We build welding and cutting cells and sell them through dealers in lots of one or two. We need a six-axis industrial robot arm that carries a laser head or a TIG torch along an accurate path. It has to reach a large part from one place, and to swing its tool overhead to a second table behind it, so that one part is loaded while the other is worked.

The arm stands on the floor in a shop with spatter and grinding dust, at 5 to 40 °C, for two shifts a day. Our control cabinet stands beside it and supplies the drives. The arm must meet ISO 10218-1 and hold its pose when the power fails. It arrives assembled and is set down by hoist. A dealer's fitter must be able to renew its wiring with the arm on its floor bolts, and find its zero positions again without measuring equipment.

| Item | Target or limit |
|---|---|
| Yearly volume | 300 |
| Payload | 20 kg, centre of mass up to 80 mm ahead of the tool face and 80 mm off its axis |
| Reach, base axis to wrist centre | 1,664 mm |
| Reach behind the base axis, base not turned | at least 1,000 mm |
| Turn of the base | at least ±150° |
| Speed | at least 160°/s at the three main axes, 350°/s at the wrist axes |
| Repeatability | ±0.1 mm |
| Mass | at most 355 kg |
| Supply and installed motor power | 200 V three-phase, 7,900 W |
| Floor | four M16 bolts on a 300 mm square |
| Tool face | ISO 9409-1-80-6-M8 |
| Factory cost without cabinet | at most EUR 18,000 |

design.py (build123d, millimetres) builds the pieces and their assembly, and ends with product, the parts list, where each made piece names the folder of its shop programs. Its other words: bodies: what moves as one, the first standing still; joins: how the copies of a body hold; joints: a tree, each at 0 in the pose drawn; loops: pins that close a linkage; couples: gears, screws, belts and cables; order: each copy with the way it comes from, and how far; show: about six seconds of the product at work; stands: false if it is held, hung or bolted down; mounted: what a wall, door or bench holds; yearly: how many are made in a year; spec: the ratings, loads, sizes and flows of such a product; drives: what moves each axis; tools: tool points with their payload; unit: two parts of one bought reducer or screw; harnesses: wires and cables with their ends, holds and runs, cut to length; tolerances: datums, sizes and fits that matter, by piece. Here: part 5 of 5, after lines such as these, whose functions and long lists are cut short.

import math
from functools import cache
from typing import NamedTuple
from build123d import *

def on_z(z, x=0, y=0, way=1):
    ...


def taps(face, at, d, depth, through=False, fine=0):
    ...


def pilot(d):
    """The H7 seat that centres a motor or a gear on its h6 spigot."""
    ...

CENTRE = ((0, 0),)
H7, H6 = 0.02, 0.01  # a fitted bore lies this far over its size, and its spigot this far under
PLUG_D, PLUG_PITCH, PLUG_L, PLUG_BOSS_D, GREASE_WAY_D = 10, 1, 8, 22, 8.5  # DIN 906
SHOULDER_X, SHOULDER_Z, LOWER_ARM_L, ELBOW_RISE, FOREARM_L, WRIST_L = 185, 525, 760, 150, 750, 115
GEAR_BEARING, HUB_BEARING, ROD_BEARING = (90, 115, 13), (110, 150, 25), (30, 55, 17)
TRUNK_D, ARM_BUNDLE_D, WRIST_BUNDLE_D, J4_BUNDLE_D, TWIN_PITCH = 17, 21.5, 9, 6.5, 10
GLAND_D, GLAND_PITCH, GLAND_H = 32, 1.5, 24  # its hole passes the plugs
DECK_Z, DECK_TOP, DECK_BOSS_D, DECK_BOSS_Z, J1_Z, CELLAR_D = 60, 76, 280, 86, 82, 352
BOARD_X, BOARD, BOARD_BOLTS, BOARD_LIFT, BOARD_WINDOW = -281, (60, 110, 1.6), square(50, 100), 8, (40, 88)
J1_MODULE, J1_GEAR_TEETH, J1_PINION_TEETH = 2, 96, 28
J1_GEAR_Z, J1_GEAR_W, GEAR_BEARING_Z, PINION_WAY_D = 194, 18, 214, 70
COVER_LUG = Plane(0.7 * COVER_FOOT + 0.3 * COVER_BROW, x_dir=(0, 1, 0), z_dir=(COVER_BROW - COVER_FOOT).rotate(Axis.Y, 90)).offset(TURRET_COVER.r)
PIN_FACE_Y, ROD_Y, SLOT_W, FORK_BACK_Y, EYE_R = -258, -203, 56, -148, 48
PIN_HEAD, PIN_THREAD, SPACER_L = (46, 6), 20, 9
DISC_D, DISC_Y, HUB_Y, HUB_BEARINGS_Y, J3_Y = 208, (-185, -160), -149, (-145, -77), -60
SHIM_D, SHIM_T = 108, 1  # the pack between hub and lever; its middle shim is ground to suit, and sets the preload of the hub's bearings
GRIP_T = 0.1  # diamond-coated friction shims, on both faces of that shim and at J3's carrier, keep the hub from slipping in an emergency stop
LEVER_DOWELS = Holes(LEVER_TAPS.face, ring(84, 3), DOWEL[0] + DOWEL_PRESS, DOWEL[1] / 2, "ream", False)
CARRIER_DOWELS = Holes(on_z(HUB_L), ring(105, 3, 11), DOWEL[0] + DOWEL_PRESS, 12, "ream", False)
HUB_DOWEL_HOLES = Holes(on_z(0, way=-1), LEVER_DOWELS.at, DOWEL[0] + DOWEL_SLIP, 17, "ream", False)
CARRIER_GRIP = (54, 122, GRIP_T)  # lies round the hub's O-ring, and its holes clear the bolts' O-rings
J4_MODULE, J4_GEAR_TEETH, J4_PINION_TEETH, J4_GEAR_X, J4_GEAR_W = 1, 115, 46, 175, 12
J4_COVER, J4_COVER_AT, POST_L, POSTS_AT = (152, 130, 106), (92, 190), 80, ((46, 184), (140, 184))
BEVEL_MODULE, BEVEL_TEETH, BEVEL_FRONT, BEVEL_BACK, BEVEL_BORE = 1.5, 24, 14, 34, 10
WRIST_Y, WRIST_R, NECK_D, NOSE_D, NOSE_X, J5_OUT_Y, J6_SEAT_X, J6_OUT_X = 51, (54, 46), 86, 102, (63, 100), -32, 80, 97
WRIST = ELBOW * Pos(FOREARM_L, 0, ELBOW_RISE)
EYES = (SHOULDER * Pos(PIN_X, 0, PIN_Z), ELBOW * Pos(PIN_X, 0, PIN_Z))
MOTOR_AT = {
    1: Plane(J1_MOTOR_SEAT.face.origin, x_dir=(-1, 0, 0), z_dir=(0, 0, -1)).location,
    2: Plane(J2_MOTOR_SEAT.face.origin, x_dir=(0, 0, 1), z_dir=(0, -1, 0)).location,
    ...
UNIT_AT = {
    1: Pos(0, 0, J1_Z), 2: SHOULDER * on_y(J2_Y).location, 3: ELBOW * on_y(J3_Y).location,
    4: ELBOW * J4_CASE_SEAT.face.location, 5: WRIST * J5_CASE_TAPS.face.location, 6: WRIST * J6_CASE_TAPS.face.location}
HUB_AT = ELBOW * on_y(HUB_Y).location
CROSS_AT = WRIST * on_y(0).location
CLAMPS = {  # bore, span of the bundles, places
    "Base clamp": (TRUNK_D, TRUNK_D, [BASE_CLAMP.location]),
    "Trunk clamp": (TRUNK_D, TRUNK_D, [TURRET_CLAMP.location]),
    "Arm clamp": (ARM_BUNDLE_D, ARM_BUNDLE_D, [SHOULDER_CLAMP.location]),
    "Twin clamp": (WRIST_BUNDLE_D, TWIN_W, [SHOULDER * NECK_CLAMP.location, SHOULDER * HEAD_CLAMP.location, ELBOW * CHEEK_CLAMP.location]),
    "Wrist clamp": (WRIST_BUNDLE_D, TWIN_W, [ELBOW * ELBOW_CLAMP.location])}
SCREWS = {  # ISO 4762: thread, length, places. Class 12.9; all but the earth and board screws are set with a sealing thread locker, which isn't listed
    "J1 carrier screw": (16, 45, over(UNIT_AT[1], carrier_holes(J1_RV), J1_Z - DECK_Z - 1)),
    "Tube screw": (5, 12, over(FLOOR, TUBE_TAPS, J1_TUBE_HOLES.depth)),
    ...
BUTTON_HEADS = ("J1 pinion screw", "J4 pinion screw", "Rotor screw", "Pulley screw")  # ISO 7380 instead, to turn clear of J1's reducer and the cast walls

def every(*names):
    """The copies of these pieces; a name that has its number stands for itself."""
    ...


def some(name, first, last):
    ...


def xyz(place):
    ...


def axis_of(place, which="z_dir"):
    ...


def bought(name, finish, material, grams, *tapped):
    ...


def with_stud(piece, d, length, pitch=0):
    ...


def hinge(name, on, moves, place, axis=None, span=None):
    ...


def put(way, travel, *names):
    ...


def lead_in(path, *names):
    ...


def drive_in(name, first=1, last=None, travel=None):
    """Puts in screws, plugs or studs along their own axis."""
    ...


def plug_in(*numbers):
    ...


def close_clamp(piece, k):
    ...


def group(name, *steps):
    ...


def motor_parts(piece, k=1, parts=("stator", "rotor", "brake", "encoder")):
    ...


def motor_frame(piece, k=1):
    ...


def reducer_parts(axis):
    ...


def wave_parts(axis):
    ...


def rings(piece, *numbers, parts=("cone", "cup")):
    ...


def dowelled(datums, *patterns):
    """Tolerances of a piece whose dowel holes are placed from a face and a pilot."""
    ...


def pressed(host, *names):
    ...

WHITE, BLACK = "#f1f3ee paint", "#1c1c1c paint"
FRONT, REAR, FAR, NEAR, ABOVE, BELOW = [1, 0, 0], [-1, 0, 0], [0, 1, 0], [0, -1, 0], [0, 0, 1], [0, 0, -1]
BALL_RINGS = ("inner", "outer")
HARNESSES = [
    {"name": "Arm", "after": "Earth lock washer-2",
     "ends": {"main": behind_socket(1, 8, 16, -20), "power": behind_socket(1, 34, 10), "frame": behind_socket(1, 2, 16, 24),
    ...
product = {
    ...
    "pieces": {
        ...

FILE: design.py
        # The grease, and the liquid gasket on the flanges of J4 to J6, the hatch, the gland plate, the head cover, the mouth cap and the forearm's covers, aren't listed
        "Mitre gear": bought(f"stock mitre bevel gear, module {BEVEL_MODULE}, {BEVEL_TEETH} teeth, hardened, keyed bore {BEVEL_BORE}", "blackened steel", "steel", 75),
        "J5 belt": bought("toothed belt HTD 540-5M-9", "black rubber", "rubber CR", 20),
        "J6 belt": bought("toothed belt HTD 710-5M-9", "black rubber", "rubber CR", 27),
        "Mitre key": bought("parallel key DIN 6885 A 3 x 3 x 12", "steel", "steel C45", 0.8),
        "Pulley key": bought("parallel key DIN 6885 A 4 x 4 x 12", "steel", "steel C45", 1.4),
        "J1 pinion washer": bought("washer ISO 7094 M8", "zinc steel", "steel", 13),
        "J4 pinion washer": bought("washer ISO 7094 M5", "zinc steel", "steel", 3.6),
        **{name: bought(f"heavy washer DIN 7349 M{d}", "zinc steel", "steel", grams)
           for name, d, grams in (("Mitre washer", 4, 1.2), ("Motor plate washer", 4, 1.2), ("J4 output washer", 6, 4.6), ("Pin washer", PIN_THREAD, 74))},
        "Earth lock washer": bought("serrated lock washer DIN 6798 A M6", "zinc steel", "spring steel", 0.4),
        "Tube bush": bought("ribbed push-in cable bush for a 62 mm bore", "black rubber", "rubber NBR", 16),
        "J4 tube bush": bought("ribbed push-in cable bush for a 28 mm bore", "black rubber", "rubber NBR", 6),
        "Access plug": bought("blanking grommet for an 82 mm hole in a 6 mm wall", "white plastic", "TPE", 22),
        "Pin nut": {"bought": "ISO7040 M20"},
        "Lever friction shim": bought(f"diamond-coated friction shim {SHIM_D} x {GRIP_T}, cut to drawing", "steel", "spring steel", 6.3),
        "Carrier friction shim": bought(f"diamond-coated friction shim {CARRIER_GRIP[1]} x {GRIP_T}, cut to drawing", "steel", "spring steel", 5.9),
        "Dowel": {"bought": "ISO2338 10x30"},
        "J4 dowel": {"bought": "ISO2338 6x16"},
        "Hub dowel": bought("hardened dowel pin ISO 8734 10 m6 x 30", "steel", "bearing steel 100Cr6", 18),
        "Dog dowel": bought("hardened dowel pin ISO 8734 16 m6 x 30", "steel", "bearing steel 100Cr6", 47),
        "Stop pad": bought("urethane buffer pad 26 x 18 x 3, 95 Shore A", "#e4e4e0 plastic", "TPU", 1.7),
        "Cheek stopper": bought("tapered rubber stopper for an 8 mm hole", "black rubber", "rubber NBR", 0.7),
        "Outlet stopper": bought("tapered rubber stopper for a 16 mm hole", "white plastic", "TPE", 1.2),
        "Fork buffer": with_stud(bought("urethane buffer 48 x 30 with M10 stud", "#e4e4e0 plastic", "TPU", 95), 10, 15),
        "Arm buffer": with_stud(bought("urethane buffer 34 x 18 with M8 stud", "#e4e4e0 plastic", "TPU", 35), 8, 12),
        "Grease plug": with_stud(bought("socket pipe plug DIN 906 M10x1", "zinc steel", "steel", 4), PLUG_D, PLUG_L, PLUG_PITCH),
        "Gland": with_stud(bought("split conduit gland M32x1.5", "black plastic", "PA6", 30), GLAND_D, 9, GLAND_PITCH),
        "Standoff": with_stud(bought("hexagon spacer M3 x 8, male and female", "brass", "brass", 2, taps(on_z(BOARD_LIFT), CENTRE, 3, 6)), 3, 6),
        "Cover post": with_stud(bought(f"hexagon spacer M5 x {POST_L}, male and female", "zinc steel", "steel", 34, taps(on_z(POST_L), CENTRE, 5, 10)), 5, 8),
        **{name: bought(f"two-part cable clamp {bores} mm", "black plastic", "PA6", 11)
           for name, bores in zip(CLAMPS, (TRUNK_D, TRUNK_D, ARM_BUNDLE_D, f"2 x {WRIST_BUNDLE_D}", f"{WRIST_BUNDLE_D} and {J4_BUNDLE_D}"))},
        "Bulkhead socket": bought("heavy-duty modular bulkhead socket size 10B, 42 crimp contacts, 250 V, 8 of 16 A and 34 of 10 A, two earth terminals", "grey paint", "aluminium", 150),
        "Outlet screw": {"bought": "TAPPING 4.2x13"},
        "Cover lug screw": {"bought": "ISO7380 M5x10", "finish": WHITE},
        "Head cover screw": {"bought": "ISO7380 M5x8", "finish": WHITE},
        **{name: {"bought": f"ISO{7380 if name in BUTTON_HEADS else 4762} M{d}x{length}"} for name, (d, length, _) in SCREWS.items()},
        "Side cover screw": {"bought": "ISO4762 M4x30", "finish": WHITE}},
    "bodies": {
        "base": ["Base-1"],
        "turret": every("Turret", "J1 reducer case", "J1 O-ring", "J1 case screw", "Gear bearing outer", "J1 seal", *motor_frame("J1 motor"), "J1 motor screw",
                        "Motor O-ring-1", "J2 motor O-ring", "Cover lug screw", "Stop dog", "Stop dog screw", "Trunk cover", "Trunk cover screw", "Cone spacer-1",
                        "Turret cover", "Turret cover screw", "Outlet hood", "Outlet screw", "Cable hood", "Hood screw", "Rod fork", "Fork screw", "Fork buffer",
                        "Dowel-1", "Dowel-2", "J2 reducer case", "J2 O-ring", "J2 case screw", *motor_frame("J2 motor"), "J2 motor screw", "Lower pin", "Pin sleeve",
                        "Pin spacer-1", "Pin washer-1", "Pin nut-1", *some("Rod bearing cone", 1, 2), *some("Grease plug", 1, 4), "Trunk clamp",
                        "Trunk clamp screw", "Arm clamp", "Arm clamp screw", "Dog dowel", "Outlet stopper"),
        "lower arm": every("Lower arm", "J2 reducer carrier", "J2 carrier screw", "Shoulder cap", "Arm hatch", "Hatch screw", "Arm buffer", "Gland", "Hub bearing cup", "Hub seal",
                           *some("Twin clamp", 1, 2), "Twin clamp screw", "Carrier O-ring-2", "Earth lock washer-2", "Earth screw-2", "Gland plate",
                           "Head cover", "Head cover screw", *some("Grease plug", 12, 13)),
        "rod": every("Rod", "Rod bearing cup", "Rod seal", *some("Grease plug", 14, 17)),
        "lever": every("Lever", "Elbow hub", "Hub screw", "Hub dowel", "Hub bearing cone", "J3 reducer carrier", "J3 carrier screw", "Upper pin", *some("Pin spacer", 2, 3),
                       "Pin washer-2", "Pin nut-2", *some("Rod bearing cone", 3, 4), "Cone spacer-2", "Hub shim", "Hub O-ring", "Bolt O-ring",
                       "Lever friction shim", "Carrier friction shim"),
        "elbow": every("Elbow housing", "J3 reducer case", "J3 O-ring", "J3 case screw", *motor_frame("J3 motor"), "J3 motor screw", "Top bracket", "Bracket screw",
                       "Motor O-ring-2", *motor_frame("Wrist motor"), "J4 motor screw", "J4 circular spline", "J4 case screw",
                       "J4 seal", *some("Grease plug", 5, 8), "Twin clamp-3", "Mouth cap", "Mouth cap screw", "Head felt", "Cheek stopper", "Wrist clamp", "Wrist clamp screw",
                       "J4 motor cover", "Cover post", "J4 cover screw"),
        "forearm": every("Forearm", "Access plug", "J4 flexspline", "J4 output screw", "J4 cable tube", "J5 cover", "J6 cover", "Side cover screw", *motor_frame("Wrist motor", 2),
                         *motor_frame("Wrist motor", 3), "Wrist motor screw", "Motor plate", "Motor plate screw", "J5 belt", "J6 belt", "J5 circular spline",
                         "J5 case screw", "Wrist journal", "Journal screw", "Wrist bearing inner", "Shaft bearing outer", "J4 tube bush", "J4 dowel", "J4 output washer",
                         "Barrel cover", "Barrel cover screw", "Motor plate washer", "J4 tube O-ring", "J4 tube screw"),
        "wrist": every("Wrist body", "J5 flexspline", "J5 output screw", "Wrist bearing outer", "J6 circular spline", "J6 case screw", "Thrust ring", *some("Grease plug", 9, 10)),
        "flange": every("Tool flange", "J6 flexspline", "Flange screw"),
        "J1 input": every("J1 reducer input", "J1 gear", "J1 gear screw", "Gear bearing inner"),
        "J1 rotor": every("J1 motor rotor", "J1 pinion", "J1 pinion washer", "J1 pinion screw"),
        "J2 rotor": every("J2 motor rotor", "J2 reducer input", "J2 input screw"),
        "J3 rotor": every("J3 motor rotor", "J3 reducer input", "J3 input screw"),
        "J4 input": every("J4 wave generator", "J4 gear", "J4 gear screw"),
        "J4 rotor": every("Wrist motor rotor-1", "J4 pinion", "J4 pinion washer", "J4 pinion screw"),
        "J5 input": every("J5 wave generator", "Wrist pulley", "Large pulley rim", "Pulley screw-1"),
        "J5 rotor": every("Wrist motor rotor-2", "Motor pulley-1", "Small pulley rim-1", "Rotor screw-1"),
        "J6 input": every("J6 wave generator", "Mitre gear-2", "Mitre washer-2", "Mitre screw-2"),
        "J6 cross shaft": every("Cross shaft", "Shaft bearing inner", "Mitre key", "Pulley key", "Mitre gear-1", "Mitre washer-1", "Mitre screw-1", "Shaft pulley",
                                "Small pulley rim-3", "Pulley screw-2"),
        "J6 rotor": every("Wrist motor rotor-3", "Motor pulley-2", "Small pulley rim-2", "Rotor screw-2")},
    "joins": [
        *pressed("Turret-1", "J1 seal", "Dowel"), *pressed("J1 gear-1", "Gear bearing inner"),
        *pressed("Lower arm-1", "Hub bearing cup", "Hub seal"), *pressed("Rod-1", "Rod bearing cup", "Rod seal"), *pressed("Rod fork-1", "Lower pin"),
        *pressed("Lever-1", "Upper pin", *some("Hub dowel", 1, 3)), *pressed("Elbow hub-1", *some("Hub dowel", 4, 6)), *pressed("J4 cable tube-1", "J4 tube bush"),
        *pressed("Elbow housing-1", "J4 seal"), *pressed("Forearm-1", "J4 dowel"), *pressed("J1 cable tube-1", "Tube bush"),
        ["Shoulder cap-1", "Lower arm-1", "snap"], ["Access plug-1", "Forearm-1", "snap"],
        *pressed("Stop dog-1", "Dog dowel"), *pressed("Elbow housing-1", "Cheek stopper"), *pressed("Outlet hood-1", "Outlet stopper"),
        ["Head felt-1", "Elbow housing-1", "glue"], *([pad, "J1 stop-1", "glue"] for pad in every("Stop pad")),
        *pressed("Cross shaft-1", "Shaft bearing inner"), *pressed("Wrist journal-1", "Wrist bearing inner")],
    "joints": [
        hinge("J1", "base", "turret", Pos(0, 0, J1_Z + 55), ABOVE, [-170, 170]),  # the stop dog meets the stop's pads 1 degree further each way
        hinge("J2", "turret", "lower arm", UNIT_AT[2], FAR, [-60, 70]),
        hinge("lever", "lower arm", "lever", HUB_AT, FAR, [-70, 60]),
        hinge("rod", "turret", "rod", EYES[0] * Pos(0, ROD_Y, 0), FAR, [-60, 70]),
        # J3 counts from level, and its ends need J2 at its own: the controller keeps J2 + J3 within -70 to 180, just short of the buffers
        hinge("J3", "lever", "elbow", UNIT_AT[3], NEAR, [-140, 240]),
        hinge("J4", "elbow", "forearm", UNIT_AT[4], FRONT, [-180, 180]),
        hinge("J5", "forearm", "wrist", WRIST, NEAR, [-140, 140]),
        hinge("J6", "wrist", "flange", UNIT_AT[6], FRONT, [-360, 360]),
        hinge("J1 input", "turret", "J1 input", Pos(0, 0, GEAR_BEARING_Z)),
        hinge("J4 input", "elbow", "J4 input", UNIT_AT[4]),
        hinge("J5 input", "forearm", "J5 input", UNIT_AT[5]),
        hinge("J6 input", "wrist", "J6 input", UNIT_AT[6]),
        # The cross shaft runs in the forearm's journal, on the J5 axis; its turn counts from the wrist
        hinge("J6 cross shaft", "wrist", "J6 cross shaft", CROSS_AT * Pos(0, 0, WRIST_Y)),
        *(hinge(f"J{k} rotor", link, f"J{k} rotor", MOTOR_AT[k]) for k, link in enumerate(("turret", "turret", "elbow", "elbow", "forearm", "forearm"), 1))],
    "loops": [{"between": ["rod", "lever"], "at": xyz(EYES[1] * Pos(0, ROD_Y, 0)), "axis": FAR}],
    "couples": [
        {"follows": "J1 input", "drive": "J1", "ratio": -34.86, "between": ["J1 reducer input-1", "J1 reducer carrier-1"], "unit": True},
        {"follows": "J1 rotor", "drive": "J1 input", "ratio": J1_GEAR_TEETH / J1_PINION_TEETH, "between": ["J1 pinion-1", "J1 gear-1"]},
        {"follows": "J2 rotor", "drive": "J2", "ratio": -121, "between": ["J2 reducer input-1", "J2 reducer carrier-1"], "unit": True},
        {"follows": "J3 rotor", "drive": "J3", "ratio": -121, "between": ["J3 reducer input-1", "J3 reducer carrier-1"], "unit": True},
        {"follows": "J4 input", "drive": "J4", "ratio": -30, "between": ["J4 wave generator-1", "J4 flexspline-1"], "unit": True},
        {"follows": "J4 rotor", "drive": "J4 input", "ratio": -J4_GEAR_TEETH / J4_PINION_TEETH, "between": ["J4 pinion-1", "J4 gear-1"]},
        {"follows": "J5 input", "drive": "J5", "ratio": -50, "between": ["J5 wave generator-1", "J5 flexspline-1"], "unit": True},
        {"follows": "J5 rotor", "drive": "J5 input", "between": ["Motor pulley-1", "Wrist pulley-1"], "belt": "J5 belt-1"},
        {"follows": "J6 input", "drive": "J6", "ratio": -50, "between": ["J6 wave generator-1", "J6 flexspline-1"], "unit": True},
        {"follows": "J6 cross shaft", "drive": "J6 input", "ratio": -1, "between": ["Mitre gear-1", "Mitre gear-2"]},
        {"follows": "J6 rotor", "drive": "J6 cross shaft", "between": ["Motor pulley-2", "Shaft pulley-1"], "belt": "J6 belt-1"}],
    "drives": [  # motor torque (12, 14.3, 7.2 and 0.95 N m, about thrice that at peak) x ratio x efficiency, or the reducer's rating if that is less
        {"joint": "J1", "by": motor_parts("J1 motor")[:2], "rated": 1100, "peak": 3000, "speed": 195, "brake": True},
        {"joint": "J2", "by": motor_parts("J2 motor")[:2], "rated": 1225, "peak": 3060, "speed": 190, "brake": True},
        {"joint": "J3", "by": motor_parts("J3 motor")[:2], "rated": 690, "peak": 1960, "speed": 180, "brake": True},
        {"joint": "J4", "by": motor_parts("Wrist motor", 1)[:2], "rated": 52, "peak": 100, "speed": 400, "brake": True},
        {"joint": "J5", "by": motor_parts("Wrist motor", 2)[:2], "rated": 51, "peak": 127, "speed": 400, "brake": True},
        {"joint": "J6", "by": motor_parts("Wrist motor", 3)[:2], "rated": 33, "peak": 73, "speed": 600, "brake": True, "with": "J5"}],
    "tolerances": {
        "Lever": dowelled([(0, HUB_Y - SHIM_T, 0), (pilot(HUB_BEARING[0]) / 2, HUB_Y + 1, 0)], LEVER_DOWELS),
        "Elbow hub": dowelled([(0, 0, 0), ((HUB_BEARING[0] - H6) / 2, 0, 2)], HUB_DOWEL_HOLES, CARRIER_DOWELS)},
    "harnesses": HARNESSES,
    "tools": [{"on": "Tool flange-1", "at": xyz(WRIST * Pos(WRIST_L, 0, 0)), "payload_kg": 20}],
    "order": [
        {"put": ["Base-1"]}, *plug_in(11),
        group("J1 reducer", reducer_parts("J1"), put(ABOVE, 60, "J1 O-ring"), put(ABOVE, 30, "J1 gear"), drive_in("J1 gear screw"),
              put(ABOVE, 30, *rings("Gear bearing", 1, parts=BALL_RINGS))),
        group("stop dog", ["Stop dog"], put(ABOVE, 30, "Dog dowel")),
        group("turret", ["Turret"], put(BELOW, 100, "J1 seal"), put(BELOW, 100, "@J1 reducer"), drive_in("J1 case screw"), put(BELOW, 60, "@stop dog"), drive_in("Stop dog screw")),
        put(ABOVE, 100, "Carrier O-ring-1", "Port O-ring"), put(ABOVE, 120, "@turret"), drive_in("J1 carrier screw"),
        group("J1 stop", ["J1 stop"], *(drive_in("Stop pad", k, k, 10) for k in (1, 2))), put(FAR, 110, "@J1 stop"), drive_in("J1 stop screw"),
        put(BELOW, 70, "Tube O-ring"), put(BELOW, 260, "J1 cable tube"), drive_in("Tube screw"), put(BELOW, 80, "Tube bush-1"), put(ABOVE, 150, "Tube bush-2"), *plug_in(1, 2, 3, 4),
        group("J1 motor", motor_parts("J1 motor"), put(BELOW, 60, "J1 pinion"), put(BELOW, 10, "J1 pinion washer"), drive_in("J1 pinion screw")),
        put(ABOVE, 30, "Motor O-ring-1"), put(ABOVE, 500, "@J1 motor"), drive_in("J1 motor screw"),
        group("J2 reducer", reducer_parts("J2")[:2], put(FAR, 120, "J2 O-ring")), put(NEAR, 180, "@J2 reducer"), drive_in("J2 case screw"),
        group("J2 motor", motor_parts("J2 motor"), put(NEAR, 70, "J2 reducer input"), drive_in("J2 input screw")),
        put(FAR, 20, "J2 motor O-ring"), put(FAR, 150, "@J2 motor"), drive_in("J2 motor screw"),
        put(ABOVE, 30, "Dowel-1", "Dowel-2"), put(ABOVE, 400, "Rod fork"), drive_in("Fork screw"), put(ABOVE, 20, "Fork buffer"),

        group("lower arm", ["Lower arm"], put(FAR, 30, "Carrier O-ring-2"), *plug_in(12, 13)), put(NEAR, 120, "@lower arm"), drive_in("J2 carrier screw"),
        put(NEAR, 60, "Shoulder cap"), *(drive_in("Arm buffer", k, k, 15) for k in (1, 2, 3)),
        put(NEAR, 60, *rings("Hub bearing", 1)), put(NEAR, 40, "Hub seal-1"), put(FAR, 60, *rings("Hub bearing", 2)), put(FAR, 40, "Hub seal-2"),
        group("hub", ["Elbow hub"], put(FAR, 30, *some("Hub dowel", 4, 6))), put(FAR, 110, "@hub"),
        group("lever", ["Lever"], put(FAR, 30, *some("Hub dowel", 1, 3)), *(put(FAR, 30, shim) for shim in ("Lever friction shim-1", "Hub shim", "Lever friction shim-2"))), put(NEAR, 60, "@lever"), drive_in("Hub screw"),
        group("rod", ["Rod"], *(put(NEAR, 40, *rings("Rod bearing", k)) for k in (1, 3)), put(FAR, 40, "Cone spacer"),
              *(put(FAR, 40, *rings("Rod bearing", k)) for k in (2, 4)), *plug_in(14, 15, 16, 17),
              put(NEAR, 20, "Rod seal-1", "Rod seal-3"), put(FAR, 20, "Rod seal-2", "Rod seal-4"), put(NEAR, 20, "Pin spacer-1", "Pin spacer-2"), put(FAR, 20, "Pin spacer-3")),
        put(REAR, 150, "@rod"), put(NEAR, 160, "Lower pin", "Upper pin"), put(FAR, 70, "Pin sleeve"), put(FAR, 35, "Pin washer"), put(FAR, 30, "Pin nut"),
        put(FAR, 20, "Hub O-ring", "Bolt O-ring"), put(FAR, 30, "Carrier friction shim"), group("J3 reducer", reducer_parts("J3")[:2], put(FAR, 60, "J3 O-ring")),
        group("elbow", ["Elbow housing"], put(NEAR, 110, "@J3 reducer"), drive_in("J3 case screw"),
              put(FAR, 20, "Top bracket"), drive_in("Bracket screw"), put(FRONT, 110, "J4 seal"), *plug_in(5, 6, 7, 8), put(NEAR, 100, "Head felt")),
        put(FAR, 100, "@elbow"), drive_in("J3 carrier screw"),
        group("J3 motor", motor_parts("J3 motor"), put(NEAR, 60, "J3 reducer input"), drive_in("J3 input screw")),
        put(FAR, 20, "Motor O-ring-2"), put(FAR, 110, "@J3 motor"), drive_in("J3 motor screw"),
        group("J4 reducer", wave_parts("J4"), put(REAR, 30, "J4 gear"), drive_in("J4 gear screw"),
              put(FRONT, 20, "J4 tube O-ring"), put(FRONT, 110, "J4 cable tube"), drive_in("J4 tube screw")),
        put(FRONT, 110, "@J4 reducer"), drive_in("J4 case screw"), put(FRONT, 20, "J4 tube bush-1"), put(REAR, 20, "J4 tube bush-2"),
        group("J4 motor", motor_parts("Wrist motor"), put(FRONT, 40, "J4 pinion"), put(FRONT, 10, "J4 pinion washer"), drive_in("J4 pinion screw")),
        put(REAR, 60, "@J4 motor"), drive_in("J4 motor screw"), drive_in("Cover post", travel=12),
        group("forearm", ["Forearm"], put(REAR, 20, "J4 dowel")),
        put(FRONT, 40, "@forearm"), *(lead_in([[30, 0, 0], [0, 170, 0]], piece) for piece in ("J4 output washer", "J4 output screw")), put(FRONT, 220, "Access plug"),
        put(FRONT, 160, "Wrist body"), *plug_in(9, 10),
        put(NEAR, 70, *wave_parts("J5")), drive_in("J5 case screw"), put(FAR, 110, "Thrust ring"), drive_in("J5 output screw"),
        group("journal", ["Wrist journal"], put(FAR, 70, "Cross shaft"), put(NEAR, 40, *rings("Shaft bearing", 1, parts=BALL_RINGS)),
              put(FAR, 40, *rings("Shaft bearing", 2, parts=BALL_RINGS)), put(FRONT, 10, "Mitre key", "Pulley key"), put(NEAR, 30, "Mitre gear-1"),
              put(NEAR, 10, "Mitre washer-1"), drive_in("Mitre screw", 1, 1), put(NEAR, 50, *rings("Wrist bearing", 1, parts=BALL_RINGS))),
        put(FAR, 90, "@journal"), drive_in("Journal screw"),
        group("J6 reducer", wave_parts("J6"), put(REAR, 30, "Mitre gear-2"), put(REAR, 10, "Mitre washer-2"), drive_in("Mitre screw", 2, 2)),
        put(FRONT, 110, "@J6 reducer"), drive_in("J6 case screw"), put(FRONT, 30, "Tool flange"), drive_in("Flange screw"),
        put(REAR, 20, "Box gasket"), put(REAR, 40, "Connector box"), drive_in("Box screw"), put(REAR, 20, "Earth lock washer-1"),
        drive_in("Standoff", travel=10), put(ABOVE, 40, "Battery board"), drive_in("Board screw"),
        lead_in([[0, 10, 0], [0, 0, 20], [0, 60, 0]], "Gland plate"), drive_in("Hatch screw", 1, 4), put(FAR, 140, "Earth lock washer-2"),
        drive_in("Earth screw", 1, 1), drive_in("Earth screw", 2, 2),
        group("trunk bracket", ["Trunk bracket"], *close_clamp("Base clamp", 1)), put(REAR, 200, "@trunk bracket"), drive_in("Trunk bracket screw", travel=140),
        *close_clamp("Trunk clamp", 1), *close_clamp("Arm clamp", 1), put(FAR, 20, "Gland"),
        *close_clamp("Twin clamp", 1), lead_in([[0, 15, 0], [-80, 0, 0]], "Twin clamp-2"), drive_in("Twin clamp screw", 3, 4, 110),
        put(FAR, 100, "Cheek stopper"), put(FAR, 30, "Twin clamp-3"), put(FAR, 100, "Mouth cap"), drive_in("Mouth cap screw"), *close_clamp("Wrist clamp", 1),
        *(step for k, way, axis, driven, rim in ((1, NEAR, "J5", "Wrist pulley", "Large pulley rim"), (2, FAR, "J6", "Shaft pulley", "Small pulley rim-3")) for step in (
            group(f"{axis} motor", motor_parts("Wrist motor", k + 1), put(way, 40, f"Motor plate-{k}"), drive_in("Wrist motor screw", 4 * k - 3, 4 * k),
                  put(way, 40, f"Motor pulley-{k}")),
            put(way, 140, f"@{axis} motor"), put(way, 30, *some("Motor plate washer", 4 * k - 3, 4 * k)), drive_in("Motor plate screw", 4 * k - 3, 4 * k),
            put(way, 40, driven), put(way, 30, f"{axis} belt"), put(way, 10, f"Small pulley rim-{k}", rim), drive_in("Rotor screw", k, k), drive_in("Pulley screw", k, k))),
        group("socket plate", ["Socket plate"], put(REAR, 30, "Bulkhead socket"), drive_in("Socket screw")),
        put(REAR, 20, "Plate gasket"), put(REAR, 40, "@socket plate"), drive_in("Plate screw"),
        put(FAR, 20, "Arm hatch"), drive_in("Hatch screw", 5, 8), put(FAR, 120, "J4 motor cover"), drive_in("J4 cover screw"),
        lead_in([[-5.5, 0, 34.6], [0, -87, 0], [0, 0, 200]], "Head cover"), *(drive_in("Head cover screw", k, k, 12) for k in (1, 2, 3)),
        lead_in([[0, 0, 1], [-48, 0, 0], [0, 0, 260]], "Trunk cover"), drive_in("Trunk cover screw", 1, 2), drive_in("Trunk cover screw", 3, 3),
        put(FAR, 20, "Barrel cover"), drive_in("Barrel cover screw"),
        put(ABOVE, 70, "Lid gasket"), put(ABOVE, 70, "Battery lid"), drive_in("Lid screw"), put(REAR, 200, "Cable hood"), drive_in("Hood screw"),
        group("turret cover", ["Turret cover"], put(NEAR, 20, "Outlet hood"), drive_in("Outlet screw", travel=15), put(ABOVE, 10, "Outlet stopper")),
        put(NEAR, 180, "@turret cover"), drive_in("Turret cover screw"),
        put(axis_of(COVER_LUG.location), 12, "Cover lug screw"),
        put(NEAR, 40, "J5 cover"), drive_in("Side cover screw", 1, 4), put(FAR, 40, "J6 cover"), drive_in("Side cover screw", 5, 8)],
    "show": [
        {"move": {"J1": -45, "J2": 35, "J3": -20, "J5": -70}, "seconds": 1.4},
        {"move": {"J1": 40, "J2": 45, "J3": -10, "J4": 25, "J5": -80, "J6": 180}, "seconds": 2, "steady": True},
        {"move": {"J1": 20, "J2": -30, "J3": 35, "J4": -120, "J5": 65, "J6": -200}, "seconds": 1.6},
        {"move": {"J1": 0, "J2": 0, "J3": 0, "J4": 0, "J5": 0, "J6": 0}, "seconds": 1.2}],
    "stands": False,
    "mounted": ["Base-1"],
    "spec": {"grams": 355000, "volts": 200, "watts": 7900, "mates": [["Tool flange-1", "PCD 80"], ["Base-1", "holes 300"]],
             "loads": [{"on": "Tool flange-1", "newtons": 196, "way": BELOW}]}}
